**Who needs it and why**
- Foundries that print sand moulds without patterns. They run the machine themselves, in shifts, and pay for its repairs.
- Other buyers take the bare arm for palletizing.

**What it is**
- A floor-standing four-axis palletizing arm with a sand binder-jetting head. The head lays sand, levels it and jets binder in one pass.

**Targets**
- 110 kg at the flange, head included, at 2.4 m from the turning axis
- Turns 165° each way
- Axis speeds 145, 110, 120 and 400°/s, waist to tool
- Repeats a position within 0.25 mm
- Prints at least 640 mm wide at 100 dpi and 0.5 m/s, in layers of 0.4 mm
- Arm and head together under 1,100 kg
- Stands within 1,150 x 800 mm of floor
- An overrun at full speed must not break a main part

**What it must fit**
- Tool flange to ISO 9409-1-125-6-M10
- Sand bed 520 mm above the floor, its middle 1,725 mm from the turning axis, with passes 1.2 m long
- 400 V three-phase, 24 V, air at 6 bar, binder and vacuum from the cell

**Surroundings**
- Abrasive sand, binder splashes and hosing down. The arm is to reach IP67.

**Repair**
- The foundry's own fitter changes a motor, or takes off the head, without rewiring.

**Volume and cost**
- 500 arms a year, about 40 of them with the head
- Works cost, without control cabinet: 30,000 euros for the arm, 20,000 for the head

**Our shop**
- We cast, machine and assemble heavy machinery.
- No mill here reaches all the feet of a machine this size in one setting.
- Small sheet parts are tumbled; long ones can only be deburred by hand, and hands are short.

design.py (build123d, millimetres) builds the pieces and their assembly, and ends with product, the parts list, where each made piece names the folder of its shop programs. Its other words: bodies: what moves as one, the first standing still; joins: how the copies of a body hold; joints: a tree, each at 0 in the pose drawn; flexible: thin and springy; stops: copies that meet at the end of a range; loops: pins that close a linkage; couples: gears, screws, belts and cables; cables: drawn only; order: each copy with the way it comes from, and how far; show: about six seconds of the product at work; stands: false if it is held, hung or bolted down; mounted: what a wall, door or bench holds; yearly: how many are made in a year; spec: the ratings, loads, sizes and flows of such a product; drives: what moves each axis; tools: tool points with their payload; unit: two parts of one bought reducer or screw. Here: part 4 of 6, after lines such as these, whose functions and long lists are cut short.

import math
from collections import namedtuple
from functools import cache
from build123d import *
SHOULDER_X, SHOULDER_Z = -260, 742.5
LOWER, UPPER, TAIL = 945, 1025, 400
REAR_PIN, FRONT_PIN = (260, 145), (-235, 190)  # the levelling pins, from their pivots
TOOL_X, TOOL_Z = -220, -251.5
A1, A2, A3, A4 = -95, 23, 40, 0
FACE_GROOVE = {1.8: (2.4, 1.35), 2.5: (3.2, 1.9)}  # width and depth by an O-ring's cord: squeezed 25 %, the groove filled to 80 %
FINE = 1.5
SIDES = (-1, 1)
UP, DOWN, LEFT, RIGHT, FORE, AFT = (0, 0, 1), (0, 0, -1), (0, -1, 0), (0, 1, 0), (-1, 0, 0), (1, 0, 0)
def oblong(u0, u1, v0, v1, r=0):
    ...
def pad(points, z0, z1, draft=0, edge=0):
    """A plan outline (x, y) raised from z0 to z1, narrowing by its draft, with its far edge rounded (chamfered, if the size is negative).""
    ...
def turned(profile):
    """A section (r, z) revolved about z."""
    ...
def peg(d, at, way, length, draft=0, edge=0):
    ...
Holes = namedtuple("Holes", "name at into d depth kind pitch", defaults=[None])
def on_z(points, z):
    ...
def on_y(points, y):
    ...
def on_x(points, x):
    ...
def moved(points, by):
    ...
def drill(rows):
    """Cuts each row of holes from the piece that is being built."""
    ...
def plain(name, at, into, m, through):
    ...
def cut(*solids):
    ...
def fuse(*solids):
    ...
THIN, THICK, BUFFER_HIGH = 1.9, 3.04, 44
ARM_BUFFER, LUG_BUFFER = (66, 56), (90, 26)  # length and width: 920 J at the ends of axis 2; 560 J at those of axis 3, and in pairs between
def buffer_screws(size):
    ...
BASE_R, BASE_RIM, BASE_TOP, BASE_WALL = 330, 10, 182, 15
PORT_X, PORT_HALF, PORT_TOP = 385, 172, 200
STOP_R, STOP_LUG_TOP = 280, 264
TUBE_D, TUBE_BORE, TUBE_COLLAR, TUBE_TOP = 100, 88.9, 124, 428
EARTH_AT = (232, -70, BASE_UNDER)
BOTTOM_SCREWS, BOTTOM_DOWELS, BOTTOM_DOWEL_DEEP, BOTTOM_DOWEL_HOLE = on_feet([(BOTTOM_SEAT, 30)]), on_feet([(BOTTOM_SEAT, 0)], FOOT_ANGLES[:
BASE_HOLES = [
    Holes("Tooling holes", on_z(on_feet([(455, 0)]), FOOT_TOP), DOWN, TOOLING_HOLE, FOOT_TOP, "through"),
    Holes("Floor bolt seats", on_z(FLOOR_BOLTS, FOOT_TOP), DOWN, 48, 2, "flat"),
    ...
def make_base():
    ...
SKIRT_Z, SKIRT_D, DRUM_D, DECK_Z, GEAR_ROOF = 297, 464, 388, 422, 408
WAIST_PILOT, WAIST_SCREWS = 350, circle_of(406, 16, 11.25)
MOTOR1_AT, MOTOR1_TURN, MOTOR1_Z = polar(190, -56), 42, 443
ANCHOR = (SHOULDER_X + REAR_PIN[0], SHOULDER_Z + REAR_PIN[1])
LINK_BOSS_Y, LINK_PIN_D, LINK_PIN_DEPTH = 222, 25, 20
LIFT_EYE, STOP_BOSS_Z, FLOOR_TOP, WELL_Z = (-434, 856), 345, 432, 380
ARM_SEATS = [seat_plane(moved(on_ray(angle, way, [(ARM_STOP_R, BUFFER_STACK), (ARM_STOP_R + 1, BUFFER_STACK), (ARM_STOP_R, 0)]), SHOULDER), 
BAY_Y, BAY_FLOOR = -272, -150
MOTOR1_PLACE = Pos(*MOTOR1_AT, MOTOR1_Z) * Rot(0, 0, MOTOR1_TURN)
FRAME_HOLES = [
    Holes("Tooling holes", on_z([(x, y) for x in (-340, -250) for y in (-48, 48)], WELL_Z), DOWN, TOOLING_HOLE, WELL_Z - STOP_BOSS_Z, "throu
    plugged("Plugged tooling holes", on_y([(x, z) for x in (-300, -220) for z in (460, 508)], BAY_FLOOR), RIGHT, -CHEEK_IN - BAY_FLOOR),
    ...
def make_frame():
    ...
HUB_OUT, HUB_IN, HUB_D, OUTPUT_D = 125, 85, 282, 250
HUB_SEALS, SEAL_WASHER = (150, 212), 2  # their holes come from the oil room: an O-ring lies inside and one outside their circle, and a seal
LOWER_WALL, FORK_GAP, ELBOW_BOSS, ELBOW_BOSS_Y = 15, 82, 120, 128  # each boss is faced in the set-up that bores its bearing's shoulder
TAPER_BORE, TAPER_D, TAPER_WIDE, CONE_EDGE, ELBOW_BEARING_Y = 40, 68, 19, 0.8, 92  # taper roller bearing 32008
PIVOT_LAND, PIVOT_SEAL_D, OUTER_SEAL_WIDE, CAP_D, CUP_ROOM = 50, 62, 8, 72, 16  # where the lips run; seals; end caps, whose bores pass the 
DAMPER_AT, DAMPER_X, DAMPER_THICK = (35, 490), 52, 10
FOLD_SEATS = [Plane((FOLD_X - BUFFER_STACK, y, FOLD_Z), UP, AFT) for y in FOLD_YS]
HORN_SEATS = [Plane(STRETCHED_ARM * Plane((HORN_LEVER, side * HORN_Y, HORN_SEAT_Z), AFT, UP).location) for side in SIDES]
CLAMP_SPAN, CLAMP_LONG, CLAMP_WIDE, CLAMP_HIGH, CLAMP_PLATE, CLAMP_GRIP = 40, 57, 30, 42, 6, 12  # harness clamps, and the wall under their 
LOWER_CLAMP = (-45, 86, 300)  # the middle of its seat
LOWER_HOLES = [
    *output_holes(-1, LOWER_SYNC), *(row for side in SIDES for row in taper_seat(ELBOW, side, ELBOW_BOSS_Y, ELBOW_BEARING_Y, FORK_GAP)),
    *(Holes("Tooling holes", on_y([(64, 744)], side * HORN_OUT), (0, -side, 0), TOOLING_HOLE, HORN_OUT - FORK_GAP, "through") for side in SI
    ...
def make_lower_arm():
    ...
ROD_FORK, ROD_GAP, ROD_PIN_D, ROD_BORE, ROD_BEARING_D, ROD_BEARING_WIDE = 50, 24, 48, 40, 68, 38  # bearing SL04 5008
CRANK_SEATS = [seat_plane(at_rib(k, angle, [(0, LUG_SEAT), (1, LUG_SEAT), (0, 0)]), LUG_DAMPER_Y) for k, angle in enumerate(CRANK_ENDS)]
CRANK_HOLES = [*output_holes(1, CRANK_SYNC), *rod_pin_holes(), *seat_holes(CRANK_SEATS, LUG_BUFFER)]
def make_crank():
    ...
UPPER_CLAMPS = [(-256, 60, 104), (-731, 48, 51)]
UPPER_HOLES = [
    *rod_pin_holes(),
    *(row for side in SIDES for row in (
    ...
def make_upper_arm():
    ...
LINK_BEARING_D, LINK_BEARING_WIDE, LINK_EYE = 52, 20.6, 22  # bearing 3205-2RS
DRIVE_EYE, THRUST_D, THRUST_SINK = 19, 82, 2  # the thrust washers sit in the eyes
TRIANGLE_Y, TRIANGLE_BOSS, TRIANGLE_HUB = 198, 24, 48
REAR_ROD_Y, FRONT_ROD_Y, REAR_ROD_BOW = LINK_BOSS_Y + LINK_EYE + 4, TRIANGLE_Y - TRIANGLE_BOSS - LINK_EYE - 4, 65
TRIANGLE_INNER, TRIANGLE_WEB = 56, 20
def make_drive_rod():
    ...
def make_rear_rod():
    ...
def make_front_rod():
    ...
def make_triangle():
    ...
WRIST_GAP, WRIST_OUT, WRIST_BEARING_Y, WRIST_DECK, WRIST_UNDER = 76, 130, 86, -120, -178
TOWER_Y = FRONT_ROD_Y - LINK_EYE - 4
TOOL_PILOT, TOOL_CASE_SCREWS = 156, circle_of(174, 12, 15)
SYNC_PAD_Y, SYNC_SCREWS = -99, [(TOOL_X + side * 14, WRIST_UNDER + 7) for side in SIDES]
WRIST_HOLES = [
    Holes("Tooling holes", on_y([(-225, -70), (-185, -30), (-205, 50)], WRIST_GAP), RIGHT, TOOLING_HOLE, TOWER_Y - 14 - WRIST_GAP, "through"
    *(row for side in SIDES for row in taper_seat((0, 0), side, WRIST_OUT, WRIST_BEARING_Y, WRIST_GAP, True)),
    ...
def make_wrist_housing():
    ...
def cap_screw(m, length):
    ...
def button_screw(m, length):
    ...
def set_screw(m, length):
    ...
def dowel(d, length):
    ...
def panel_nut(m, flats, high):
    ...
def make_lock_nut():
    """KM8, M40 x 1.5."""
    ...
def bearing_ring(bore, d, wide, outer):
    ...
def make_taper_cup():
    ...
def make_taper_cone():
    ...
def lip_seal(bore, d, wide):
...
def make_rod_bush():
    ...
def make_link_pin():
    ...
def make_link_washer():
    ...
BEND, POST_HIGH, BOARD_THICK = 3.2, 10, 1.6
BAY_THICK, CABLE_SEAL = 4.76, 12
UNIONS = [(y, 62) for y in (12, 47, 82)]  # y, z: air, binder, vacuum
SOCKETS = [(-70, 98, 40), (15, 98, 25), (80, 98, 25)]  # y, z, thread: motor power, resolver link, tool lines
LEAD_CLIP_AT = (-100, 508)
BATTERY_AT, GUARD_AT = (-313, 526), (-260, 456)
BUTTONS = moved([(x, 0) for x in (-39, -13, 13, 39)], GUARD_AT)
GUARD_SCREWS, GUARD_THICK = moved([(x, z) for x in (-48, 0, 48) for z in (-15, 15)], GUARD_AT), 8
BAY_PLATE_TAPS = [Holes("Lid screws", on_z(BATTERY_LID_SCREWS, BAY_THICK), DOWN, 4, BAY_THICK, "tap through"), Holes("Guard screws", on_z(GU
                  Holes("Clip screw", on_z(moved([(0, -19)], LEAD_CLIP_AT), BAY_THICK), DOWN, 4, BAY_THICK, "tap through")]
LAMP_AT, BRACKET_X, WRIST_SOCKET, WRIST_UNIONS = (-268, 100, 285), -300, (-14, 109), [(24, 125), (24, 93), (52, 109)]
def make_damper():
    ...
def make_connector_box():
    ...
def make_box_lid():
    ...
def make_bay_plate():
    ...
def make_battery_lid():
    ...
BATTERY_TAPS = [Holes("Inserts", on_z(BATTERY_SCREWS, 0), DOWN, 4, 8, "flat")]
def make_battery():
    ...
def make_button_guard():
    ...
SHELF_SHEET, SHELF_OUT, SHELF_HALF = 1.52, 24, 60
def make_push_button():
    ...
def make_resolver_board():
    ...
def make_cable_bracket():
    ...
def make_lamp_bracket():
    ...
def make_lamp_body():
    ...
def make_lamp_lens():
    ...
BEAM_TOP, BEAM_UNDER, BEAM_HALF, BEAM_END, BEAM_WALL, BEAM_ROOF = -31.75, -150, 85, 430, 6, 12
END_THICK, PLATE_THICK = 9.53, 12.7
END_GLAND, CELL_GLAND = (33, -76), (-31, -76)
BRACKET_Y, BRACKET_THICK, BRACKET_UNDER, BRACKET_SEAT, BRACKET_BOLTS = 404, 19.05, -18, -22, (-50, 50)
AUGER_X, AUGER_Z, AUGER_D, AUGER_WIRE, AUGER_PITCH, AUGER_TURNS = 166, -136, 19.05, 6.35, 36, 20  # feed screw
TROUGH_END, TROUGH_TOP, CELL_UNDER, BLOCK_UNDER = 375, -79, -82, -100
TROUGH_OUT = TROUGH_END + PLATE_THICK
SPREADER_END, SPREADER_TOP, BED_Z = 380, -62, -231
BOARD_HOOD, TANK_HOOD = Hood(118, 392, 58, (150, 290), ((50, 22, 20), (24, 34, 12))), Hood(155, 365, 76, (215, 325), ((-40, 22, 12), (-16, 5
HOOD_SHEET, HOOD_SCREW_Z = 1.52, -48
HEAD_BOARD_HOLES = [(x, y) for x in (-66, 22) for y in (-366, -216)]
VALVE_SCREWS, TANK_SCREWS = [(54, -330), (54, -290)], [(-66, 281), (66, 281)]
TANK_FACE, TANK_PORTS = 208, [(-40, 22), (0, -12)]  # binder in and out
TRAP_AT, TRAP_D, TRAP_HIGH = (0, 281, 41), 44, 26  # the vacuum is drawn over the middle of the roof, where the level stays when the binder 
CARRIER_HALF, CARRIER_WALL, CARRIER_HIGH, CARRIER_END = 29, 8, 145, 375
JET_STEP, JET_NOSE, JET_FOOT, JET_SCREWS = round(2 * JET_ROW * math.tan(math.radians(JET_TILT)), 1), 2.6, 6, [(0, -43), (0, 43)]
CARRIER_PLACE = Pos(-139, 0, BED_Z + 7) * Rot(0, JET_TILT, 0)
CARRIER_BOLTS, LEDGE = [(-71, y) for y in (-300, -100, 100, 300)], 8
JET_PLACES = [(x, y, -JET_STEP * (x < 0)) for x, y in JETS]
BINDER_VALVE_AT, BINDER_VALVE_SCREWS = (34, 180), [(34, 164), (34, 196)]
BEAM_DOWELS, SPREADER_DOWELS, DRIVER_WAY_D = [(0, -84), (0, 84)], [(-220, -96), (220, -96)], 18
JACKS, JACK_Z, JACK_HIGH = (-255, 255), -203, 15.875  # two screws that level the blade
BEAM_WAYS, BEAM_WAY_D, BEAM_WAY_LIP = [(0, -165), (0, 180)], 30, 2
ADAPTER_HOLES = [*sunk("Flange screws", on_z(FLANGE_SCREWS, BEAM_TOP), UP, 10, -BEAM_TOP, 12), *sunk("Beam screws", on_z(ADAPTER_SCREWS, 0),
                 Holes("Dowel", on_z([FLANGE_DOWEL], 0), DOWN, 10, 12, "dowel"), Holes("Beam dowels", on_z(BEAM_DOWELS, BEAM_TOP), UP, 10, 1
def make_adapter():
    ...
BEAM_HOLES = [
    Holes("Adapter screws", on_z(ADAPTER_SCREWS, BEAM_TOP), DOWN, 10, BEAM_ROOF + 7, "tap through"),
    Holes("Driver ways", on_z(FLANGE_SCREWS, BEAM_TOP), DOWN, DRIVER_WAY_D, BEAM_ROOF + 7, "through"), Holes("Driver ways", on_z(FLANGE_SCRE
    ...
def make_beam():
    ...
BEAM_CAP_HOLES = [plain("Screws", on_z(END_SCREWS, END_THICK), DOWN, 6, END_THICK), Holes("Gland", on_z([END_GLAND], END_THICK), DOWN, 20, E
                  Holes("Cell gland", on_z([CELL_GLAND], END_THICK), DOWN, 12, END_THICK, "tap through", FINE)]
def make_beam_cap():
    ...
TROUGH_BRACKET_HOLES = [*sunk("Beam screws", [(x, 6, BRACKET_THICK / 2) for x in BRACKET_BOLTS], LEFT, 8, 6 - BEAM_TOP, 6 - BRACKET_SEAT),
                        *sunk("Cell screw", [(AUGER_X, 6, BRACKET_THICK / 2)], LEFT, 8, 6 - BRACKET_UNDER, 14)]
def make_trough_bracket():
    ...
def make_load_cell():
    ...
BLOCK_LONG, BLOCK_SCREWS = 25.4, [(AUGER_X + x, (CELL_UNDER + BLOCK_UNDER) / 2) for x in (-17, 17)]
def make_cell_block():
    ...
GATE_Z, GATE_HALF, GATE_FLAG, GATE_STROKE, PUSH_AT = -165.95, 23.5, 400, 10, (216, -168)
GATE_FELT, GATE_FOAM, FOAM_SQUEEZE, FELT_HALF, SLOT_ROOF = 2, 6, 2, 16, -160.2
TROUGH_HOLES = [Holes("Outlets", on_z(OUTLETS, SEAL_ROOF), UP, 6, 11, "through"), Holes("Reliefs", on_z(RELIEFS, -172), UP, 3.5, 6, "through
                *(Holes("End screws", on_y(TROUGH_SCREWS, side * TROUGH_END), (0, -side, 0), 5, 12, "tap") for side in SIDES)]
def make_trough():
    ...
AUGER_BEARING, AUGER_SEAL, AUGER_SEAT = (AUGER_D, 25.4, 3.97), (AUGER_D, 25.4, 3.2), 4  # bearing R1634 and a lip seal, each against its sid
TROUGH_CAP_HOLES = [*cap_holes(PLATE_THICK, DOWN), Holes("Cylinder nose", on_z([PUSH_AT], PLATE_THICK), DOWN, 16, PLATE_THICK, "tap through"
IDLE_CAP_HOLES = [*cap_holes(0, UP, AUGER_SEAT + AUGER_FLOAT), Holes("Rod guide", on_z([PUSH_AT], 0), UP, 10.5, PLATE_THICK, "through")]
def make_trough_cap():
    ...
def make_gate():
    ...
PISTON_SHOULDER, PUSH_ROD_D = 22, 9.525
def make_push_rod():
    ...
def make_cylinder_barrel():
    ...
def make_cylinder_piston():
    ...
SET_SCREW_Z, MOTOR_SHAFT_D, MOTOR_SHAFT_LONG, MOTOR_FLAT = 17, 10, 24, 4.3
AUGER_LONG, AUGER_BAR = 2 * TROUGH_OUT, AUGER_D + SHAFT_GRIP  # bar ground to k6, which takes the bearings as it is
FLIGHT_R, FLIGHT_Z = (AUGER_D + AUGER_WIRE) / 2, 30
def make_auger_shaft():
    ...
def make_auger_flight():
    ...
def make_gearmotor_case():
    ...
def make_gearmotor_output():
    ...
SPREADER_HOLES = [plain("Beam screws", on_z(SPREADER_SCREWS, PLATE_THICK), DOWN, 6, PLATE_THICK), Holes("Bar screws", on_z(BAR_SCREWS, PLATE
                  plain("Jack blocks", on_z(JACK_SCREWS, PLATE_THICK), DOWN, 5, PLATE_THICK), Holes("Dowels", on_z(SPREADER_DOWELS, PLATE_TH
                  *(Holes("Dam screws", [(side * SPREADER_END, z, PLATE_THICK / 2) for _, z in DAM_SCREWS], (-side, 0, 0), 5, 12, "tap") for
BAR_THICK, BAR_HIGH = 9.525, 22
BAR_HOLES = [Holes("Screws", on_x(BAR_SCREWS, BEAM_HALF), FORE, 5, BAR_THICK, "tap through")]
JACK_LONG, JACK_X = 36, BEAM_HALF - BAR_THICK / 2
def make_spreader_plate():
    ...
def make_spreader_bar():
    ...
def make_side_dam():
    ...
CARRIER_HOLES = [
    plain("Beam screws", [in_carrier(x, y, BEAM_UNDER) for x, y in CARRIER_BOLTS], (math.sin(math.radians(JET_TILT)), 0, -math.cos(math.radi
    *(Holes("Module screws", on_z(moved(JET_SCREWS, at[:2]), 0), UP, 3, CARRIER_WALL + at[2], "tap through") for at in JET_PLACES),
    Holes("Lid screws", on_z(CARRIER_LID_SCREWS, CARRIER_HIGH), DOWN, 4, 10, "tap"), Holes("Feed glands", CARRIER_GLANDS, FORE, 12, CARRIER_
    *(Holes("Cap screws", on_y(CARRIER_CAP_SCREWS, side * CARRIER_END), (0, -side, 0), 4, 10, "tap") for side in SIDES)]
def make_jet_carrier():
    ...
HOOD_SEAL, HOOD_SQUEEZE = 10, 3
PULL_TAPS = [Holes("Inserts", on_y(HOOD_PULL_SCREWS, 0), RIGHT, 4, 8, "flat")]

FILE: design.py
TANK_TAPS = [Holes("Trap", [TRAP_AT], DOWN, 12, 6, "through", FINE)]


def make_binder_tank():
    with BuildPart() as tank:
        fuse(pad(oblong(-76, 76, 271, 291, 4), BEAM_TOP, BEAM_TOP + 4), pad(oblong(-55, 55, TANK_FACE, 354, 14), BEAM_TOP, 38, 0, 8), peg(24, TRAP_AT, DOWN, 4))
        cut(pad(oblong(-52, 52, 211, 351, 11), BEAM_TOP + 3, 35, 0, 5))
        drill([plain("Screws", on_z(TANK_SCREWS, BEAM_TOP), UP, 4, 4), Holes("Ports", on_y(TANK_PORTS, TANK_FACE), RIGHT, 4, 4, "through"), *TANK_TAPS])
    return tank.part


def make_overflow_trap():
    r, port = TRAP_D / 2, (0, -TRAP_D / 2 - 8, TRAP_HIGH / 2)
    with BuildPart() as trap:
        fuse(turned([(0, -6), (6, -6, -0.6), (6, 0), (r, 0, 2), (r, TRAP_HIGH, 3), (0, TRAP_HIGH)]), peg(12, port, RIGHT, 10))
        cut(turned([(0, -6), (4, -6), (4, 2), (r - 2, 4), (r - 2, TRAP_HIGH - 2), (0, TRAP_HIGH - 2)]), peg(4, port, RIGHT, 12))
    return trap.part


# ---------------------------------------------------------------- where each copy stands, and on which body
HERE = Location()


def pitched(place, angle):
    return Pos(place.position) * Rot(0, -angle, 0)


def facing(at, way, x=None):
    return Plane(at, x, way).location if x else Plane(at, z_dir=way).location


def upright(y):
    """For a plate whose outline is (x, z): its underside at y, its thickness toward -y."""
    return facing((0, y, 0), LEFT, AFT)


def heads(row, down=None):
    """Where screws bear: on the floors of a row of seats, or that far along a row of holes."""
    way = Vector(row.into)
    return [facing(Vector(p) + way * (row.depth if down is None else down), -way) for p in row.at]


def rows(table, name):
    return [row for row in table if row.name == name]


def over(table, name, grip=0):
    """Screws for the named holes, through a piece of that thickness."""
    return [place for row in rows(table, name) for place in heads(row, -grip)]


def seated(table, name):
    return [place for row in rows(table, name + " seats") for place in heads(row)]


def on(body, base=HERE, places=(HERE,)):
    return [(body, base * place) for place in places]


AT_BASE, AT_SHOULDER = Rot(0, 0, -A1), Pos(SHOULDER_X, 0, SHOULDER_Z)
AT_LOWER, AT_CRANK = pitched(AT_SHOULDER, A2), pitched(AT_SHOULDER, A3)
AT_ELBOW = pitched(AT_LOWER * Pos(0, 0, LOWER), 0)
AT_UPPER, AT_TRIANGLE = pitched(AT_ELBOW, A3), AT_ELBOW * Pos(0, TRIANGLE_Y, 0)
AT_WRIST = pitched(AT_UPPER * Pos(-UPPER, 0, 0), 0)
AT_HEAD = AT_WRIST * Pos(TOOL_X, 0, TOOL_Z) * Rot(0, 0, A4)
AT_DRIVE_ROD = pitched(AT_CRANK * Pos(TAIL, 0, 0), A2)
AT_REAR_ROD = pitched(Pos(ANCHOR[0], REAR_ROD_Y, ANCHOR[1]), A2)
AT_FRONT_ROD = pitched(AT_ELBOW * Pos(FRONT_PIN[0], FRONT_ROD_Y, FRONT_PIN[1]), A3)
AT_CARRIER, AT_BAY, AT_TOOL_OUTPUT = AT_HEAD * CARRIER_PLACE, upright(BAY_Y - GASKET_FITTED), Pos(TOOL_X, 0, TOOL_OUTPUT_Z)
AT_LID = AT_BAY * Pos(0, 0, BAY_THICK + GASKET_FITTED)
AT_AUGER = AT_HEAD * facing((AUGER_X, -TROUGH_OUT, AUGER_Z), RIGHT, FORE)
AT_CYLINDER = AT_HEAD * facing((PUSH_AT[0], -TROUGH_OUT, PUSH_AT[1]), RIGHT, AFT)
MESH_ANGLE = math.degrees(math.atan2(MOTOR1_AT[1], MOTOR1_AT[0]))
AT_WHEEL = Rot(0, 0, MESH_ANGLE)


def outward(base, y, side):
    return base * facing((0, side * y, 0), (0, side, 0), (-side, 0, 0))


COVERS = [outward(AT_SHOULDER, COVER_Y, side) for side in SIDES]
MAINS = [MOTOR1_PLACE * Rot(0, 0, -90), *(cover * Pos(0, 0, COVER_HIGH) for cover in COVERS)]
SMALLS = [AT_WRIST * Pos(TOOL_X, 0, WRIST_DECK)]
ROTORS = [Pos(*MOTOR1_AT, MOTOR1_Z) * Rot(0, 0, MESH_ANGLE + 180 + 180 / PINION_TEETH), *MAINS[1:], *SMALLS]
# Taper bearings: body of the cup, body of the cone, and the cup's back
TAPERS = [*(("lower arm", "upper arm", outward(AT_ELBOW, ELBOW_BEARING_Y, side)) for side in SIDES), *(("wrist", "upper arm", outward(AT_WRIST, WRIST_BEARING_Y, side)) for side in SIDES),
          ("triangle", "upper arm", outward(AT_TRIANGLE, TRIANGLE_WEB, -1)), ("triangle", "upper arm", outward(AT_TRIANGLE, 0, 1))]
# Levelling pins: the body that carries each, its rod, and the face of its boss
LINK_PINS = [("frame", "rear rod", outward(Pos(ANCHOR[0], 0, ANCHOR[1]), LINK_BOSS_Y, 1)), ("triangle", "rear rod", outward(AT_TRIANGLE * Pos(REAR_PIN[0], 0, REAR_PIN[1]), TRIANGLE_BOSS, 1)),
             ("triangle", "front rod", outward(AT_TRIANGLE * Pos(FRONT_PIN[0], 0, FRONT_PIN[1]), TRIANGLE_BOSS, -1)), ("wrist", "front rod", outward(AT_WRIST * Pos(FRONT_PIN[0], 0, FRONT_PIN[1]), TOWER_Y, 1))]
ROD_PINS = [("crank", outward(AT_CRANK * Pos(TAIL, 0, 0), 0, 1)), ("upper arm", outward(AT_UPPER * Pos(TAIL, 0, 0), 0, 1))]
HOODS, TROUGH_CAPS, BEAM_CAPS = [Rot(0, 0, 180), HERE], [upright(-TROUGH_END), upright(TROUGH_OUT)], [upright(-BEAM_END), Rot(0, 0, 180) * upright(-BEAM_END)]
BLOCKS = [Pos(AUGER_X, -TROUGH_OUT, 0) * Rot(0, 0, 180) * Pos(-AUGER_X, 0, 0), Pos(0, TROUGH_OUT, 0)]
TROUGH_BRACKETS = [upright(side * BRACKET_Y + BRACKET_THICK / 2) for side in SIDES]
AT_SPREADER = facing((BEAM_HALF, 0, 0), AFT, RIGHT)
AT_EARTH = facing(EARTH_AT, DOWN, AFT)
PULLS = [place * Pos(0, size.outer, 0) for place, size in zip(HOODS, (BOARD_HOOD, TANK_HOOD))]
AUGER_ENDS = [HERE, facing((0, 0, AUGER_LONG), DOWN)]
CLAMPS = on("lower arm", AT_LOWER * facing(LOWER_CLAMP, LEFT, AFT)) + on("upper arm", AT_UPPER, [facing(at, LEFT, UP) for at in UPPER_CLAMPS])


LUG_SEATS = on("lower arm", AT_LOWER, [seat.location for seat in FOLD_SEATS + HORN_SEATS]) + on("crank", AT_CRANK, [seat.location for seat in CRANK_SEATS])
FRAME_SEATS = on("frame", HERE, [seat.location for seat in ARM_SEATS])
HOOD_WAYS = [(m, place * facing((x, size.inner, z), LEFT)) for place, size in zip(HOODS, (BOARD_HOOD, TANK_HOOD)) for x, z, m in size.ways]
AT_WINDOWS = {m.size: upright(window_face(m) - GASKET_FITTED) for m in (MAIN, SMALL)}
GLANDS = {MAIN.size: [AT_WINDOWS[MAIN.size] * place for place in over(GLAND_HOOD_HOLES, "Glands")], SMALL.size: [AT_WINDOWS[SMALL.size] * place for place in over(GLAND_BOX_HOLES, "Glands")]}
AT_LEAD_CLIP = AT_BAY * Pos(*LEAD_CLIP_AT, BAY_THICK)


def on_bracket(points, outside):
    return on("wrist", AT_WRIST, [facing(p, FORE if outside else AFT) for p in on_x(points, BRACKET_X - THICK * outside)])


def in_groove(table, name):
    """An O-ring at its free size, on the floor of its groove."""
    row = rows(table, name)[0]
    return heads(row, FACE_GROOVE[row.depth][1] - row.depth / 2)


def ring_for(table, name):
    row = rows(table, name)[0]
    return o_ring(row.d, row.depth)

def motor_places(size, m, body, cases, rotors):
    fixed = lambda *places: [copy for case in cases for copy in on(body, case, places or [HERE])]
    turning = lambda z=0: [(f"rotor {k + 1}", ROTORS[k] * Pos(0, 0, z)) for k in rotors]
    return {f"{size} {name}": where for name, where in {
        "flange": fixed(), "frame": fixed(), "shield": fixed(), "cover": fixed(), "stator": fixed(), "brake": fixed(), "resolver": fixed(),
        "shaft": turning(), "rotor": turning(), "brake disc": turning(), "resolver rotor": turning(), "key": turning(), "brake key": turning(),
        "front bearing outer": fixed(Pos(0, 0, m.front[3])), "front bearing inner": turning(m.front[3]),
        "rear bearing outer": fixed(Pos(0, 0, m.shield[0])), "rear bearing inner": turning(m.shield[0]), "seal": fixed(facing((0, 0, SEAL_WIDE - SPIGOT_HIGH), DOWN)),
        "tie screw": fixed(*seated(motor_flange_holes(m), "Tie screws")), "cover screw": fixed(*seated(motor_cover_holes(m), "Cover screws")),
        "brake screw": fixed(*(Pos(*p, brake_back(m)) for p in brake_screws(m))), "resolver screw": fixed(*(Pos(*p, brake_back(m) + 3) for p in resolver_screws(m))),
        "window gasket": fixed(upright(window_face(m))), "window screw": fixed(*over(motor_cover_holes(m), "Window screws", GASKET_FITTED + (HOOD_FOOT if m is MAIN else GLAND_BOX))),
        "socket": fixed(), "plug": fixed(), "socket screw": fixed(*over(motor_cover_holes(m), "Socket screws", SOCKET_FLANGE)),
        "wave washer": fixed(Pos(0, 0, m.shield[0] + m.rear[2])),
        "gland": fixed(*GLANDS[m.size]), "mounting screw": fixed(*(Pos(*p, m.plate) for p in m.bolts)),
        "spigot O-ring": fixed(*in_groove(motor_flange_holes(m), "Oil seal")), "frame O-ring": fixed(*in_groove(motor_frame_holes(m), "Frame seal"), *in_groove(motor_cover_holes(m), "Frame seal")),
        "earth lug": fixed(earth_place(m)), "earth screw": fixed(earth_place(m) * Pos(0, 0, LUGS[m.earth].thick))}.items()}


def on_head(places=(HERE,), bases=(HERE,)):
    return [copy for base in bases for copy in on("head", AT_HEAD * base, places)]


PLACES = {
    "Base": on("base", AT_BASE), "Cable tube": on("base"), "Waist carrier": on("base", AT_BASE), "Waist case": on("frame"),
    "Waist input": on("centre gear", AT_WHEEL), "Centre gear": on("centre gear", AT_WHEEL), "Centre gear screw": on("centre gear", AT_WHEEL, seated(WHEEL_HOLES, "Screws")),
    "Carrier screw": on("base", AT_BASE, seated(BASE_HOLES, "Reducer screws")), "Waist screw": on("frame", HERE, over(WAIST_CASE_HOLES, "Screws")),
    "Connector box": on("base", AT_BASE), "Box lid": on("base", AT_BASE * Pos(0, 0, PORT_TOP)),
    "Box screw": on("base", AT_BASE, over(BASE_HOLES, "Box screws", THIN) + over(BASE_HOLES, "Lid screws", THIN)),
    "Power socket": on("base", AT_BASE, [facing((PORT_X + THIN, y, z), AFT) for y, z, _ in SOCKETS[:1]]), "Power socket nut": on("base", AT_BASE, [facing((PORT_X, y, z), FORE) for y, z, _ in SOCKETS[:1]]),
    "Signal socket": on("base", AT_BASE, [facing((PORT_X + THIN, y, z), AFT) for y, z, _ in SOCKETS[1:]]) + on_bracket([WRIST_SOCKET], True),
    "Signal socket nut": on("base", AT_BASE, [facing((PORT_X, y, z), FORE) for y, z, _ in SOCKETS[1:]]) + on_bracket([WRIST_SOCKET], False), "Tool plug": on_bracket([WRIST_SOCKET], True),
    "Bulkhead union": on("base", AT_BASE, [facing(p, AFT) for p in on_x(UNIONS, PORT_X + THIN)]) + on_bracket(WRIST_UNIONS, True),
    "Union nut": on("base", AT_BASE, [facing(p, FORE) for p in on_x(UNIONS, PORT_X)]) + on_bracket(WRIST_UNIONS, False),
    "Earth lug": on("base", AT_BASE * AT_EARTH), "Earth screw": on("base", AT_BASE * AT_EARTH * Pos(0, 0, LUGS[6].thick)),
    "Tube O-ring": on("base", Pos(0, 0, TUBE_SEAL_Z)), "Waist O-ring": on("frame", Pos(0, 0, WAIST_SEAL_Z)),
    "Frame": on("frame"), "Tube seal": on("frame", facing((0, 0, DECK_Z + 5), DOWN)), "Stop pin": on("frame", Pos(-STOP_R, 0, STOP_BOSS_Z)), "Pinion": on("rotor 1", ROTORS[0]),
    "Arm case": on("frame", HERE, [outward(AT_SHOULDER, HUB_OUT, side) for side in SIDES]),
    "Through carrier": on("lower arm", AT_LOWER * upright(-HUB_OUT)), "Arm carrier": on("crank", AT_CRANK * facing((0, HUB_OUT, 0), RIGHT, UP)),
    "Arm input gear": on("rotor 2", ROTORS[1]) + on("rotor 3", ROTORS[2]), "Gearbox cover": on("frame", HERE, COVERS),
    "Cover O-ring": [copy for cover in COVERS for copy in on("frame", cover, in_groove(COVER_HOLES, "Oil seal"))],
    "Reducer screw": on("frame", HERE, over(FRAME_HOLES, "Reducer screws", CASE_THICK + COVER_FLANGE)),
    "Through screw": on("lower arm", AT_LOWER * upright(-HUB_OUT) * Pos(0, 0, SEAL_WASHER), seated(THROUGH_CARRIER_HOLES, "Hub screws")), "Hub screw": on("crank", AT_CRANK, seated(CRANK_HOLES, "Output screws")),
    "Oil plug": on("frame", HERE, [cover * Pos(*COVER_PLUGS[0], COVER_DRUM) for cover in COVERS] + over(FRAME_HOLES, "Fill plug")),
    "Drain coupling": on("frame", HERE, [cover * Pos(*COVER_PLUGS[1], COVER_DRUM) for cover in COVERS] + over(FRAME_HOLES, "Level plug")) + on("base", AT_BASE, over(BASE_HOLES, "Drain")),
    **motor_places("Main", MAIN, "frame", MAINS, (0, 1, 2)), **motor_places("Small", SMALL, "wrist", SMALLS, (3,)),
    "Bay plate": on("frame", AT_BAY), "Bay screw": on("frame", HERE, over(FRAME_HOLES, "Bay screws", BAY_THICK + GASKET_FITTED)),
    "Battery lid": on("frame", AT_LID), "Battery": on("frame", AT_LID), "Battery lid screw": on("frame", AT_BAY, over(BAY_PLATE_TAPS, "Lid screws", THIN + GASKET_FITTED)),
    "Battery screw": on("frame", AT_LID, over(BATTERY_TAPS, "Inserts", THIN)),
    "Button guard": on("frame", AT_BAY * Pos(0, 0, BAY_THICK)), "Button shelf": on("frame", AT_BAY * Pos(0, 0, BAY_THICK + GUARD_THICK)),
    "Guard screw": on("frame", AT_BAY, [Pos(x, z, BAY_THICK + GUARD_THICK + SHELF_SHEET * (z < GUARD_AT[1])) for x, z in GUARD_SCREWS]),
    "Brake button": on("frame", AT_BAY, [Pos(*p, BAY_THICK) for p in BUTTONS]),
    "Panel nut": on("frame", AT_BAY, [facing((*p, 0), DOWN) for p in BUTTONS]) + on("wrist", AT_WRIST * Pos(LAMP_AT), [facing((0, 0, -THICK), DOWN)]),
    "Resolver board": on("frame", upright(BAY_FLOOR - POST_HIGH)),
    "Standoff": on("frame", HERE, over(FRAME_HOLES, "Board posts")) + on_head([Pos(*p, BEAM_TOP) for p in HEAD_BOARD_HOLES]),
    "Board screw": on("frame", HERE, over(FRAME_HOLES, "Board posts", POST_HIGH + BOARD_THICK)) + on_head([Pos(*p, BEAM_TOP + POST_HIGH + BOARD_THICK) for p in HEAD_BOARD_HOLES]),
    "Lower arm": on("lower arm", AT_LOWER), "Crank": on("crank", AT_CRANK), "Upper arm": on("upper arm", AT_UPPER), "Triangle": on("triangle", AT_TRIANGLE), "Wrist housing": on("wrist", AT_WRIST),
    "Drive rod": on("drive rod", AT_DRIVE_ROD), "Rear rod": on("rear rod", AT_REAR_ROD), "Front rod": on("front rod", AT_FRONT_ROD),
    "Damper": on("lower arm", AT_LOWER * facing((DAMPER_X + THICK, *DAMPER_AT), AFT, UP)), "Damper screw": on("lower arm", AT_LOWER, over(LOWER_HOLES, "Damper screws", THICK)),
    "Harness clamp": CLAMPS, "Clamp screw": [(body, at * facing((x, 0, -CLAMP_GRIP), DOWN)) for body, at in CLAMPS for x, _, _ in CLAMP_TAPS[0].at],
    "Taper cup": [(cup, at) for cup, _, at in TAPERS], "Taper cone": [(cone, at) for _, cone, at in TAPERS], "Pivot seal": [(cup, at * Pos(0, 0, -1 - SEAL_WIDE)) for cup, _, at in TAPERS[:4]],
    "Elbow shaft": on("upper arm", outward(AT_UPPER, ELBOW_SEAT_Y, -1)), "Triangle shaft": on("upper arm", outward(AT_UPPER, ELBOW_SEAT_Y, 1)),
    "Wrist shaft": on("upper arm", AT_UPPER * Pos(-UPPER, 0, 0), [outward(HERE, WRIST_SEAT_Y, side) for side in SIDES]),
    "Seal ring": [("upper arm", TAPERS[k][2] * Pos(0, 0, TAPER_WIDE)) for k in (0, 1, 4)],
    "Lock nut": on("upper arm", HERE, [outward(AT_ELBOW, ELBOW_NUT_Y, -1), *(TAPERS[k][2] * Pos(0, 0, TAPER_WIDE) for k in (2, 3, 5))]),
    "End cap": on("wrist", HERE, [outward(AT_WRIST, WRIST_OUT - 0.5, side) for side in SIDES]) + on("triangle", outward(AT_TRIANGLE, TRIANGLE_HUB - 0.5, 1)),
    "Rod pin": ROD_PINS, "Rod bush": ROD_PINS, "Rod bearing inner": [(body, at * Pos(0, 0, -ROD_PIN_STEP)) for body, at in ROD_PINS],
    "Rod bearing outer": [("drive rod", at * Pos(0, 0, -ROD_PIN_STEP)) for _, at in ROD_PINS],
    "Link pin": [(body, at) for body, _, at in LINK_PINS], "Link washer": [(body, at) for body, _, at in LINK_PINS], "Link screw": [(body, at * Pos(0, 0, LINK_SCREW_Z)) for body, _, at in LINK_PINS],
    "Link bearing inner": [(body, at * Pos(0, 0, LINK_COLLAR)) for body, _, at in LINK_PINS], "Link bearing outer": [(rod, at * Pos(0, 0, LINK_COLLAR)) for _, rod, at in LINK_PINS],
    "Tool case": on("wrist", AT_WRIST * AT_TOOL_OUTPUT), "Tool carrier": on_head([Pos(0, 0, FLANGE_HIGH)]), "Tool input gear": on("rotor 4", ROTORS[3]),
    "Tool O-ring": on("wrist", AT_WRIST * AT_TOOL_OUTPUT * Pos(0, 0, TOOL_SEAL_Z)),
    "Tool case screw": on("wrist", AT_WRIST, over(WRIST_HOLES, "Reducer screws", 12)), "Tool flange": on_head(), "Flange screw": on_head(seated(FLANGE_HOLES, "Output screws")),
    "Cable bracket": on("wrist", AT_WRIST), "Lamp bracket": on("wrist", AT_WRIST), "Bracket screw": on("wrist", AT_WRIST, over(WRIST_HOLES, "Bracket screws", THICK)),
    "Lamp body": on("wrist", AT_WRIST * Pos(LAMP_AT)), "Lamp lens": on("wrist", AT_WRIST * Pos(LAMP_AT)),
    "Adapter": on_head(), "Dowel": on_head([Pos(*FLANGE_DOWEL, -10), Pos(*OUTPUT_DOWEL, FLANGE_HIGH - 10), *(Pos(*p, BEAM_TOP - 10) for p in BEAM_DOWELS)]),
    "Adapter screw": on_head(seated(ADAPTER_HOLES, "Flange screws") + seated(ADAPTER_HOLES, "Beam screws")),
    "Beam": on_head(), "Beam cap": on_head(BEAM_CAPS), "Head screw": on_head(over(BEAM_HOLES, "End screws", END_THICK) + over(BEAM_HOLES, "Spreader screws", PLATE_THICK)),
    "Cap gland": on_head([BEAM_CAPS[0] * Pos(*END_GLAND, END_THICK)]), "Cap plug": on_head([BEAM_CAPS[1] * Pos(*END_GLAND, END_THICK)]),
    "Feed gland": on_head(over(BEAM_HOLES, "Feed glands")) + on_head(over(CARRIER_HOLES, "Feed glands"), [CARRIER_PLACE]) + on_head(over(BEAM_CAP_HOLES, "Cell gland"), BEAM_CAPS),
    "Beam grommet": on_head(seated(BEAM_HOLES, "Grommet")),
    "Trough bracket": on_head(TROUGH_BRACKETS), "Trough bracket screw": on_head(seated(TROUGH_BRACKET_HOLES, "Beam screws") + seated(TROUGH_BRACKET_HOLES, "Cell screw"), TROUGH_BRACKETS),
    "Load cell": on_head([Pos(0, side * BRACKET_Y, 0) for side in SIDES]), "Cell block": on_head(BLOCKS),
    "Cell screw": on_head([facing((AUGER_X, side * BRACKET_Y, BLOCK_UNDER - 1.05), DOWN) for side in SIDES]),
    "Block screw": on_head([facing((x, side * (TROUGH_OUT + BLOCK_LONG), z), (0, side, 0)) for side in SIDES for x, z in BLOCK_SCREWS]),
    "Trough": on_head(), "Trough cap": on_head(TROUGH_CAPS[:1]), "Trough screw": on_head(over(TROUGH_HOLES, "End screws", PLATE_THICK)),
    "Auger shaft": on("auger", AT_AUGER), "Auger flight": on("auger", AT_AUGER * Pos(0, 0, FLIGHT_Z)), "Set screw": on("auger", AT_AUGER * facing((0, MOTOR_FLAT + 5, SET_SCREW_Z), RIGHT)),
    "Auger bearing outer": on("head", AT_AUGER, AUGER_ENDS), "Auger bearing inner": on("auger", AT_AUGER, AUGER_ENDS),
    "Auger seal": on("head", AT_AUGER, [end * Pos(0, 0, PLATE_THICK - AUGER_SEAT) for end in AUGER_ENDS]),
    "Retainer screw": on_head(over(IDLE_CAP_HOLES, "Flange screws", THICK), TROUGH_CAPS[1:]),
    "Gear motor": on("head", AT_AUGER), "Gear motor shaft": on("auger", AT_AUGER), "Gear motor screw": on_head(over(TROUGH_CAP_HOLES, "Flange screws", 5), TROUGH_CAPS[:1]),
    "Gate": on("gate", AT_HEAD), "Push rod": on("gate", AT_CYLINDER * Pos(0, 0, PISTON_SHOULDER)), "Gate screw": on("gate", AT_HEAD * facing((PUSH_AT[0], GATE_FLAG + THICK, PUSH_AT[1]), RIGHT)),
    "Cylinder": on("head", AT_CYLINDER), "Piston": on("gate", AT_CYLINDER),
    "Spreader plate": on_head([AT_SPREADER]), "Spreader bar": on_head(), "Bar screw": on_head(over(BAR_HOLES, "Screws", PLATE_THICK + 1)) + on_head(over(SPREADER_HOLES, "Jack blocks"), [AT_SPREADER]),
    "Side dam": on_head([upright(-SPREADER_END), upright(SPREADER_END + THICK)]), "Dam screw": on_head(over(SPREADER_HOLES, "Dam screws", THICK), [AT_SPREADER]),
    "Jet carrier": on("head", AT_CARRIER), "Inkjet module": on("head", AT_CARRIER, [Pos(*p) for p in JET_PLACES]), "Carrier lid": on("head", AT_CARRIER * Pos(0, 0, CARRIER_HIGH)),
    "Carrier cap": on("head", AT_CARRIER, [upright(-CARRIER_END), upright(CARRIER_END + THICK)]),
    "Carrier cover screw": on("head", AT_CARRIER, over(CARRIER_HOLES, "Cap screws", THICK) + over(CARRIER_HOLES, "Lid screws", THICK)), "Ledge screw": on_head(over(BEAM_HOLES, "Carrier screws", LEDGE)),
    "Hood": on_head(HOODS[:1]), "Hood screw": on_head(over(BEAM_HOLES, "Hood screws", HOOD_SHEET)), "Hood pull": on_head(PULLS), "Pull screw": on_head(over(PULL_TAPS, "Inserts", HOOD_SHEET), PULLS),
    **{f"Hood {line} {part}": on_head([way * place for m, way in HOOD_WAYS if m == size])
       for line, size in (("cable", 20), ("tube", 12)) for part, place in (("gland", HERE), ("nut", facing((0, 0, -HOOD_SHEET), DOWN)))},
    "Head board": on_head([Pos(0, 0, BEAM_TOP + POST_HIGH)]), "Gate valve": on_head(), "Valve screw": on_head([Pos(*p, BEAM_TOP + 19) for p in VALVE_SCREWS]),
    "Binder tank": on_head(), "Tank screw": on_head([Pos(*p, BEAM_TOP + 4) for p in TANK_SCREWS + BINDER_VALVE_SCREWS]),
    "Tank hood": on_head(HOODS[1:]), "Idle cap": on_head(TROUGH_CAPS[1:]), "Bearing retainer": on_head([upright(TROUGH_OUT + THICK)]),
    "Damper plate": on("lower arm", AT_LOWER * facing((DAMPER_X, *DAMPER_AT), AFT, UP)),
    "Rod thrust washer": [("drive rod", at * facing((0, 0, side * (DRIVE_EYE - THRUST_SINK)), (0, 0, side))) for _, at in ROD_PINS for side in SIDES], "Link thrust washer": [(body, at) for body, _, at in LINK_PINS],
    "Bay gasket": on("frame", upright(BAY_Y)), "Lid gasket": on("frame", AT_BAY * Pos(0, 0, BAY_THICK)), "Cable seal": on("frame", upright(BAY_FLOOR + CABLE_SEAL)),
    "Drain O-ring": on("base", AT_BASE, in_groove(BASE_HOLES, "Drain seal")), "Sync cap": on("base", AT_BASE, over(BASE_HOLES, "Sync seat")), "Stop screw": on("frame", HERE, over(FRAME_HOLES, "Stop screw")),
    "Taper plug": on("frame", HERE, over(FRAME_HOLES, "Plugged tooling holes")) + on("wrist", AT_WRIST, [*over(WRIST_HOLES, "Oil filler"), AT_TOOL_OUTPUT * over(TOOL_CASE_TAPS, "Oil drain")[0]]),
    "Port grip": on("base", AT_BASE * facing((PORT_GRIP_X, 0, 0), AFT, RIGHT)), "Frame grip": on("frame", Pos(0, 0, GRIP_Z)),
    "Cable guide": on("frame"), "Guide screw": on("frame", HERE, over(GUIDE_HOLES, "Screws")),
    "Lead clip": on("frame", AT_LEAD_CLIP), "Clip screw": on("frame", AT_BAY, over(BAY_PLATE_TAPS, "Clip screw", 3)),

    "Gland hood": [copy for case in MAINS for copy in on("frame", case * AT_WINDOWS[MAIN.size])], "Gland box": on("wrist", SMALLS[0] * AT_WINDOWS[SMALL.size]),
    "Pinion washer": on("rotor 1", ROTORS[0] * facing((0, 0, MAIN.nose[0]), DOWN)), "Pinion screw": on("rotor 1", ROTORS[0] * facing((0, 0, MAIN.nose[0] - PINION_WASHER), DOWN)),
    "Arm gear screw": [copy for k in (1, 2) for copy in on(f"rotor {k + 1}", ROTORS[k], seated(input_gear_holes(MAIN, ARM_GEAR_LONG), "Screw"))],
    "Tool gear screw": on("rotor 4", ROTORS[3], seated(input_gear_holes(SMALL, TOOL_GEAR_LONG), "Screw")),
    "Lug damper plate": LUG_SEATS, "Lug damper": [(body, at * Pos(0, 0, THICK)) for body, at in LUG_SEATS],
    "Arm damper plate": FRAME_SEATS, "Arm damper": [(body, at * Pos(0, 0, THICK)) for body, at in FRAME_SEATS],
    "Lug screw": [(body, at * Pos(*p, THICK)) for seats, size in ((LUG_SEATS, LUG_BUFFER), (FRAME_SEATS, ARM_BUFFER)) for body, at in seats for p in buffer_screws(size)],
    "Outer seal": [(TAPERS[k][0], TAPERS[k][2] * facing((0, 0, ELBOW_BOSS_Y - ELBOW_BEARING_Y - 1), DOWN)) for k in (0, 1, 4)], "Triangle spacer": on("upper arm", outward(AT_TRIANGLE, 0, -1)),
    "Gate felt": on_head([Pos(0, 0, GATE_Z + THICK)]), "Gate foam": on_head([Pos(0, 0, GATE_Z + THICK + GATE_FELT)]), "Beam plug": on_head(over(BEAM_HOLES, "Driver ways")[len(FLANGE_SCREWS):]),
    "Spreader dowel": on_head([facing(p, AFT) for p in on_x(SPREADER_DOWELS, BEAM_HALF + PLATE_THICK - 20)]), "Bar washer": on_head(over(BAR_HOLES, "Screws", PLATE_THICK)),
    "Jack block": on_head([Pos(0, y, 0) for y in JACKS]), "Jack screw": on_head([Pos(JACK_X, y, BED_Z + BAR_HIGH + 20) for y in JACKS]),
    "Module screw": on("head", AT_CARRIER, [Pos(*p, at[2] + CARRIER_WALL + JET_FOOT) for at in JET_PLACES for p in moved(JET_SCREWS, at[:2])]),
    "Hood seal": on_head([upright(BOARD_HOOD.inner + HOOD_SHEET + HOOD_SEAL), upright(BOARD_HOOD.outer - HOOD_SHEET)], HOODS[:1]), "Binder valve": on_head(),
    "Overflow trap": on_head([Pos(TRAP_AT)]), "Clamp insert": [(body, at * facing((0, -CLAMP_WIDE / 2, CLAMP_HIGH / 2), RIGHT, AFT)) for body, at in CLAMPS],
    "Seal washer": on("lower arm", AT_LOWER * upright(-HUB_OUT), seated(THROUGH_CARRIER_HOLES, "Hub screws")),
    "Inner hub O-ring": on("lower arm", AT_LOWER, in_groove(LOWER_HOLES, "Inner seal")), "Outer hub O-ring": on("lower arm", AT_LOWER, in_groove(LOWER_HOLES, "Outer seal")),
    "Sync plate": on("wrist", AT_WRIST * upright(SYNC_PAD_Y)), "Sync screw": on("wrist", AT_WRIST, over(WRIST_HOLES, "Sync screws", THIN)),
    "Blanking screw": on("upper arm", AT_UPPER, over(UPPER_HOLES, "Blanking screws")), "Port pad": on("base", AT_BASE * Pos(0, 0, PORT_TOP + THIN)),
    "Bottom plate": on("base", AT_BASE * Pos(0, 0, BASE_RIM - THIN)), "Bottom screw, thread lock": on("base", AT_BASE, over(BASE_HOLES, "Bottom screws", THIN)),
    "Bottom dowel": on("base", AT_BASE, over(BASE_HOLES, "Bottom dowels", -BOTTOM_DOWEL_DEEP)),
}


def copies(name, piece):
    return [piece.moved(place) for _, place in PLACES[name]]


if __name__ == "__main__":
    assembly = Compound(children=[
        *copies("Base", make_base()),  # Base
        *copies("Cable tube", make_cable_tube()),  # Cable tube
        *copies("Waist carrier", make_waist_carrier()),  # Waist carrier
        *copies("Waist case", make_waist_case()),  # Waist case
        *copies("Waist input", make_waist_input()),  # Waist input
        *copies("Centre gear", make_centre_gear()),  # Centre gear
        *copies("Centre gear screw", cap_screw(8, 30)),  # Centre gear screw
        *copies("Carrier screw", cap_screw(16, 50)),  # Carrier screw
        *copies("Waist screw", cap_screw(12, 45)),  # Waist screw
        *copies("Connector box", make_connector_box()),  # Connector box
        *copies("Box lid", make_box_lid()),  # Box lid
        *copies("Box screw", button_screw(6, 12)),  # Box screw
        *copies("Power socket", bulkhead_socket(40)),  # Power socket
        *copies("Power socket nut", panel_nut(40, 46, 5)),  # Power socket nut
        *copies("Signal socket", bulkhead_socket(25)),  # Signal socket
        *copies("Signal socket nut", panel_nut(25, 30, 3.5)),  # Signal socket nut
        *copies("Bulkhead union", make_bulkhead_union()),  # Bulkhead union
        *copies("Union nut", panel_nut(UNION_THREAD, 17, 4)),  # Union nut
        *copies("Earth lug", ring_terminal(6)),  # Earth lug
        *copies("Earth screw", cap_screw(6, 10)),  # Earth screw
        *copies("Tube O-ring", pilot_o_ring(WAIST_BORE)),  # Tube O-ring
        *copies("Waist O-ring", pilot_o_ring(WAIST_PILOT)),  # Waist O-ring
        *copies("Frame", make_frame()),  # Frame
        *copies("Tube seal", lip_seal(TUBE_D, 120, 12)),  # Tube seal
        *copies("Stop pin", make_stop_pin()),  # Stop pin
        *copies("Pinion", make_pinion()),  # Pinion
        *copies("Arm case", make_arm_case()),  # Arm case
        *copies("Arm carrier", arm_carrier(ARM_CARRIER_TAPS)),  # Arm carrier
        *copies("Arm input gear", input_gear(MAIN, 36, 52, ARM_GEAR_LONG)),  # Arm input gear
        *copies("Gearbox cover", make_gearbox_cover()),  # Gearbox cover
        *copies("Cover O-ring", ring_for(COVER_HOLES, "Oil seal")),  # Cover O-ring
        *copies("Reducer screw", cap_screw(12, 65)),  # Reducer screw
        *copies("Hub screw", cap_screw(12, 50)),  # Hub screw
        *copies("Oil plug", make_oil_plug()),  # Oil plug
        *copies("Drain coupling", make_drain_coupling()),  # Drain coupling
        *copies("Main flange", make_main_flange()),  # Main flange
        *copies("Main frame", make_main_frame()),  # Main frame
        *copies("Main shield", make_main_shield()),  # Main shield
        *copies("Main cover", make_main_cover()),  # Main cover
        *copies("Main stator", stator(MAIN)),  # Main stator
        *copies("Main brake", brake(MAIN)),  # Main brake
        *copies("Main resolver", resolver_stator(MAIN)),  # Main resolver
        *copies("Main shaft", make_main_shaft()),  # Main shaft
        *copies("Main rotor", rotor(MAIN)),  # Main rotor
        *copies("Main brake disc", brake_disc(MAIN)),  # Main brake disc
        *copies("Main resolver rotor", resolver_rotor(MAIN)),  # Main resolver rotor
        *copies("Main key", parallel_key(MAIN.key, MAIN.nose_d)),  # Main key
        *copies("Main brake key", parallel_key(MAIN.brake_key, MAIN.rear[0])),  # Main brake key
        *copies("Main front bearing outer", bearing_ring(*MAIN.front[:3], True)),  # Main front bearing outer
        *copies("Main front bearing inner", bearing_ring(*MAIN.front[:3], False)),  # Main front bearing inner
        *copies("Main rear bearing outer", bearing_ring(*MAIN.rear, True)),  # Main rear bearing outer
        *copies("Main rear bearing inner", bearing_ring(*MAIN.rear, False)),  # Main rear bearing inner
        *copies("Main seal", lip_seal(MAIN.front[0], MAIN.seal, SEAL_WIDE)),  # Main seal
        *copies("Main tie screw", cap_screw(6, 25)),  # Main tie screw
        *copies("Main cover screw", cap_screw(6, 35)),  # Main cover screw
        *copies("Main brake screw", cap_screw(6, 60)),  # Main brake screw
        *copies("Main resolver screw", cap_screw(4, 10)),  # Main resolver screw
        *copies("Main gland", gland(20, 24, 13, 9)),  # Main gland
        *copies("Main mounting screw", cap_screw(12, 35)),  # Main mounting screw
        *copies("Main spigot O-ring", ring_for(motor_flange_holes(MAIN), "Oil seal")),  # Main spigot O-ring
        *copies("Main frame O-ring", ring_for(motor_frame_holes(MAIN), "Frame seal")),  # Main frame O-ring
        *copies("Main earth lug", ring_terminal(MAIN.earth)),  # Main earth lug
        *copies("Main earth screw", cap_screw(4, 10)),  # Main earth screw
        *copies("Small flange", make_small_flange()),  # Small flange
        *copies("Small frame", make_small_frame()),  # Small frame
        *copies("Small shield", make_small_shield()),  # Small shield
        *copies("Small cover", make_small_cover()),  # Small cover
        *copies("Small stator", stator(SMALL)),  # Small stator
        *copies("Small brake", brake(SMALL)),  # Small brake
        *copies("Small resolver", resolver_stator(SMALL)),  # Small resolver
        *copies("Small shaft", make_small_shaft()),  # Small shaft
        *copies("Small rotor", rotor(SMALL)),  # Small rotor
        *copies("Small brake disc", brake_disc(SMALL)),  # Small brake disc
        *copies("Small resolver rotor", resolver_rotor(SMALL)),  # Small resolver rotor
        *copies("Small key", parallel_key(SMALL.key, SMALL.nose_d)),  # Small key
        *copies("Small brake key", parallel_key(SMALL.brake_key, SMALL.rear[0])),  # Small brake key
        *copies("Small front bearing outer", bearing_ring(*SMALL.front[:3], True)),  # Small front bearing outer
        *copies("Small front bearing inner", bearing_ring(*SMALL.front[:3], False)),  # Small front bearing inner
        *copies("Small rear bearing outer", bearing_ring(*SMALL.rear, True)),  # Small rear bearing outer
        *copies("Small rear bearing inner", bearing_ring(*SMALL.rear, False)),  # Small rear bearing inner
        *copies("Small seal", lip_seal(SMALL.front[0], SMALL.seal, SEAL_WIDE)),  # Small seal
        *copies("Small tie screw", cap_screw(4, 16)),  # Small tie screw
        *copies("Small cover screw", cap_screw(4, 22)),  # Small cover screw
        *copies("Small brake screw", cap_screw(4, 45)),  # Small brake screw
        *copies("Small resolver screw", cap_screw(4, 10)),  # Small resolver screw
        *copies("Small gland", gland(16, 20, 10, 8)),  # Small gland
        *copies("Small mounting screw", cap_screw(8, 22)),  # Small mounting screw
        *copies("Small spigot O-ring", ring_for(motor_flange_holes(SMALL), "Oil seal")),  # Small spigot O-ring
        *copies("Small frame O-ring", ring_for(motor_frame_holes(SMALL), "Frame seal")),  # Small frame O-ring
        *copies("Small earth lug", ring_terminal(SMALL.earth)),  # Small earth lug
        *copies("Small earth screw", cap_screw(3, 8)),  # Small earth screw
        *copies("Bay plate", make_bay_plate()),  # Bay plate
        *copies("Bay screw", button_screw(6, 16)),  # Bay screw
        *copies("Battery lid", make_battery_lid()),  # Battery lid
        *copies("Battery", make_battery()),  # Battery
        *copies("Battery lid screw", button_screw(4, 8)),  # Battery lid screw
        *copies("Battery screw", button_screw(4, 8)),  # Battery screw
        *copies("Button guard", make_button_guard()),  # Button guard
        *copies("Guard screw", button_screw(4, 14)),  # Guard screw
        *copies("Brake button", make_push_button()),  # Brake button
        *copies("Panel nut", panel_nut(12, 15, 2.5)),  # Panel nut
        *copies("Resolver board", make_resolver_board()),  # Resolver board
        *copies("Standoff", make_standoff()),  # Standoff
        *copies("Board screw", button_screw(4, 8)),  # Board screw
        *copies("Lower arm", make_lower_arm()),  # Lower arm
        *copies("Crank", make_crank()),  # Crank
        *copies("Upper arm", make_upper_arm()),  # Upper arm
        *copies("Triangle", make_triangle()),  # Triangle
        *copies("Wrist housing", make_wrist_housing()),  # Wrist housing
        *copies("Drive rod", make_drive_rod()),  # Drive rod
        *copies("Rear rod", make_rear_rod()),  # Rear rod
        *copies("Front rod", make_front_rod()),  # Front rod
        *copies("Damper", make_damper()),  # Damper
        *copies("Damper screw", button_screw(8, 16)),  # Damper screw
        *copies("Harness clamp", make_harness_clamp()),  # Harness clamp
        *copies("Clamp screw", button_screw(6, 60)),  # Clamp screw
        *copies("Taper cup", make_taper_cup()),  # Taper cup
        *copies("Taper cone", make_taper_cone()),  # Taper cone
        *copies("Pivot seal", lip_seal(PIVOT_LAND, PIVOT_SEAL_D, SEAL_WIDE)),  # Pivot seal
        *copies("Elbow shaft", make_elbow_shaft()),  # Elbow shaft
        *copies("Triangle shaft", make_triangle_shaft()),  # Triangle shaft
        *copies("Wrist shaft", make_wrist_shaft()),  # Wrist shaft
        *copies("Seal ring", make_seal_ring()),  # Seal ring
        *copies("Lock nut", make_lock_nut()),  # Lock nut
        *copies("End cap", make_end_cap()),  # End cap
        *copies("Rod pin", make_rod_pin()),  # Rod pin
        *copies("Rod bush", make_rod_bush()),  # Rod bush
        *copies("Rod bearing inner", bearing_ring(ROD_BORE, ROD_BEARING_D, ROD_BEARING_WIDE, False)),  # Rod bearing inner
        *copies("Rod bearing outer", bearing_ring(ROD_BORE, ROD_BEARING_D, ROD_BEARING_WIDE, True)),  # Rod bearing outer
        *copies("Link pin", make_link_pin()),  # Link pin
        *copies("Link washer", make_link_washer()),  # Link washer
        *copies("Link screw", cap_screw(10, 75)),  # Link screw
        *copies("Link bearing inner", bearing_ring(LINK_PIN_D, LINK_BEARING_D, LINK_BEARING_WIDE, False)),  # Link bearing inner
        *copies("Link bearing outer", bearing_ring(LINK_PIN_D, LINK_BEARING_D, LINK_BEARING_WIDE, True)),  # Link bearing outer
        *copies("Tool case", make_tool_case()),  # Tool case
        *copies("Tool carrier", make_tool_carrier()),  # Tool carrier
        *copies("Tool input gear", input_gear(SMALL, 16, 30, TOOL_GEAR_LONG)),  # Tool input gear
        *copies("Tool O-ring", pilot_o_ring(TOOL_PILOT)),  # Tool O-ring
        *copies("Tool case screw", cap_screw(8, 25)),  # Tool case screw
        *copies("Tool flange", make_tool_flange()),  # Tool flange
        *copies("Flange screw", cap_screw(10, 45)),  # Flange screw
        *copies("Cable bracket", make_cable_bracket()),  # Cable bracket
        *copies("Lamp bracket", make_lamp_bracket()),  # Lamp bracket
        *copies("Bracket screw", button_screw(6, 12)),  # Bracket screw
        *copies("Lamp body", make_lamp_body()),  # Lamp body
        *copies("Lamp lens", make_lamp_lens()),  # Lamp lens
        *copies("Adapter", make_adapter()),  # Adapter
        *copies("Dowel", dowel(10, 20)),  # Dowel
        *copies("Adapter screw", cap_screw(10, 35)),  # Adapter screw
        *copies("Beam", make_beam()),  # Beam
        *copies("Beam cap", make_beam_cap()),  # Beam cap
        *copies("Head screw", cap_screw(6, 20)),  # Head screw
        *copies("Cap gland", gland(20, 24, 13, 9)),  # Cap gland
        *copies("Cap plug", make_oil_plug()),  # Cap plug
        *copies("Feed gland", gland(12, 15, 7.5, 6)),  # Feed gland
        *copies("Beam grommet", grommet(BEAM_WAY_D, 24, 37, BEAM_WAY_LIP, 2.2)),  # Beam grommet
        *copies("Trough bracket", make_trough_bracket()),  # Trough bracket
        *copies("Trough bracket screw", cap_screw(8, 20)),  # Trough bracket screw
        *copies("Load cell", make_load_cell()),  # Load cell
        *copies("Cell block", make_cell_block()),  # Cell block
        *copies("Cell screw", cap_screw(8, 30)),  # Cell screw
        *copies("Block screw", cap_screw(5, 35)),  # Block screw
        *copies("Trough", make_trough()),  # Trough
        *copies("Trough cap", make_trough_cap()),  # Trough cap
        *copies("Trough screw", cap_screw(5, 22)),  # Trough screw
        *copies("Auger shaft", make_auger_shaft()),  # Auger shaft
        *copies("Auger flight", make_auger_flight()),  # Auger flight
        *copies("Set screw", set_screw(5, 5)),  # Set screw
        *copies("Auger bearing outer", bearing_ring(*AUGER_BEARING, True)),  # Auger bearing outer
        *copies("Auger bearing inner", bearing_ring(*AUGER_BEARING, False)),  # Auger bearing inner
        *copies("Auger seal", lip_seal(*AUGER_SEAL)),  # Auger seal
        *copies("Retainer screw", button_screw(4, 10)),  # Retainer screw
        *copies("Gear motor", make_gearmotor_case()),  # Gear motor
        *copies("Gear motor shaft", make_gearmotor_output()),  # Gear motor shaft
        *copies("Gear motor screw", cap_screw(4, 14)),  # Gear motor screw
        *copies("Gate", make_gate()),  # Gate
        *copies("Push rod", make_push_rod()),  # Push rod
        *copies("Gate screw", cap_screw(6, 16)),  # Gate screw
        *copies("Cylinder", make_cylinder_barrel()),  # Cylinder
        *copies("Piston", make_cylinder_piston()),  # Piston
        *copies("Spreader plate", make_spreader_plate()),  # Spreader plate
        *copies("Spreader bar", make_spreader_bar()),  # Spreader bar
        *copies("Bar screw", cap_screw(5, 22)),  # Bar screw
        *copies("Side dam", make_side_dam()),  # Side dam
        *copies("Dam screw", button_screw(5, 12)),  # Dam screw
        *copies("Jet carrier", make_jet_carrier()),  # Jet carrier
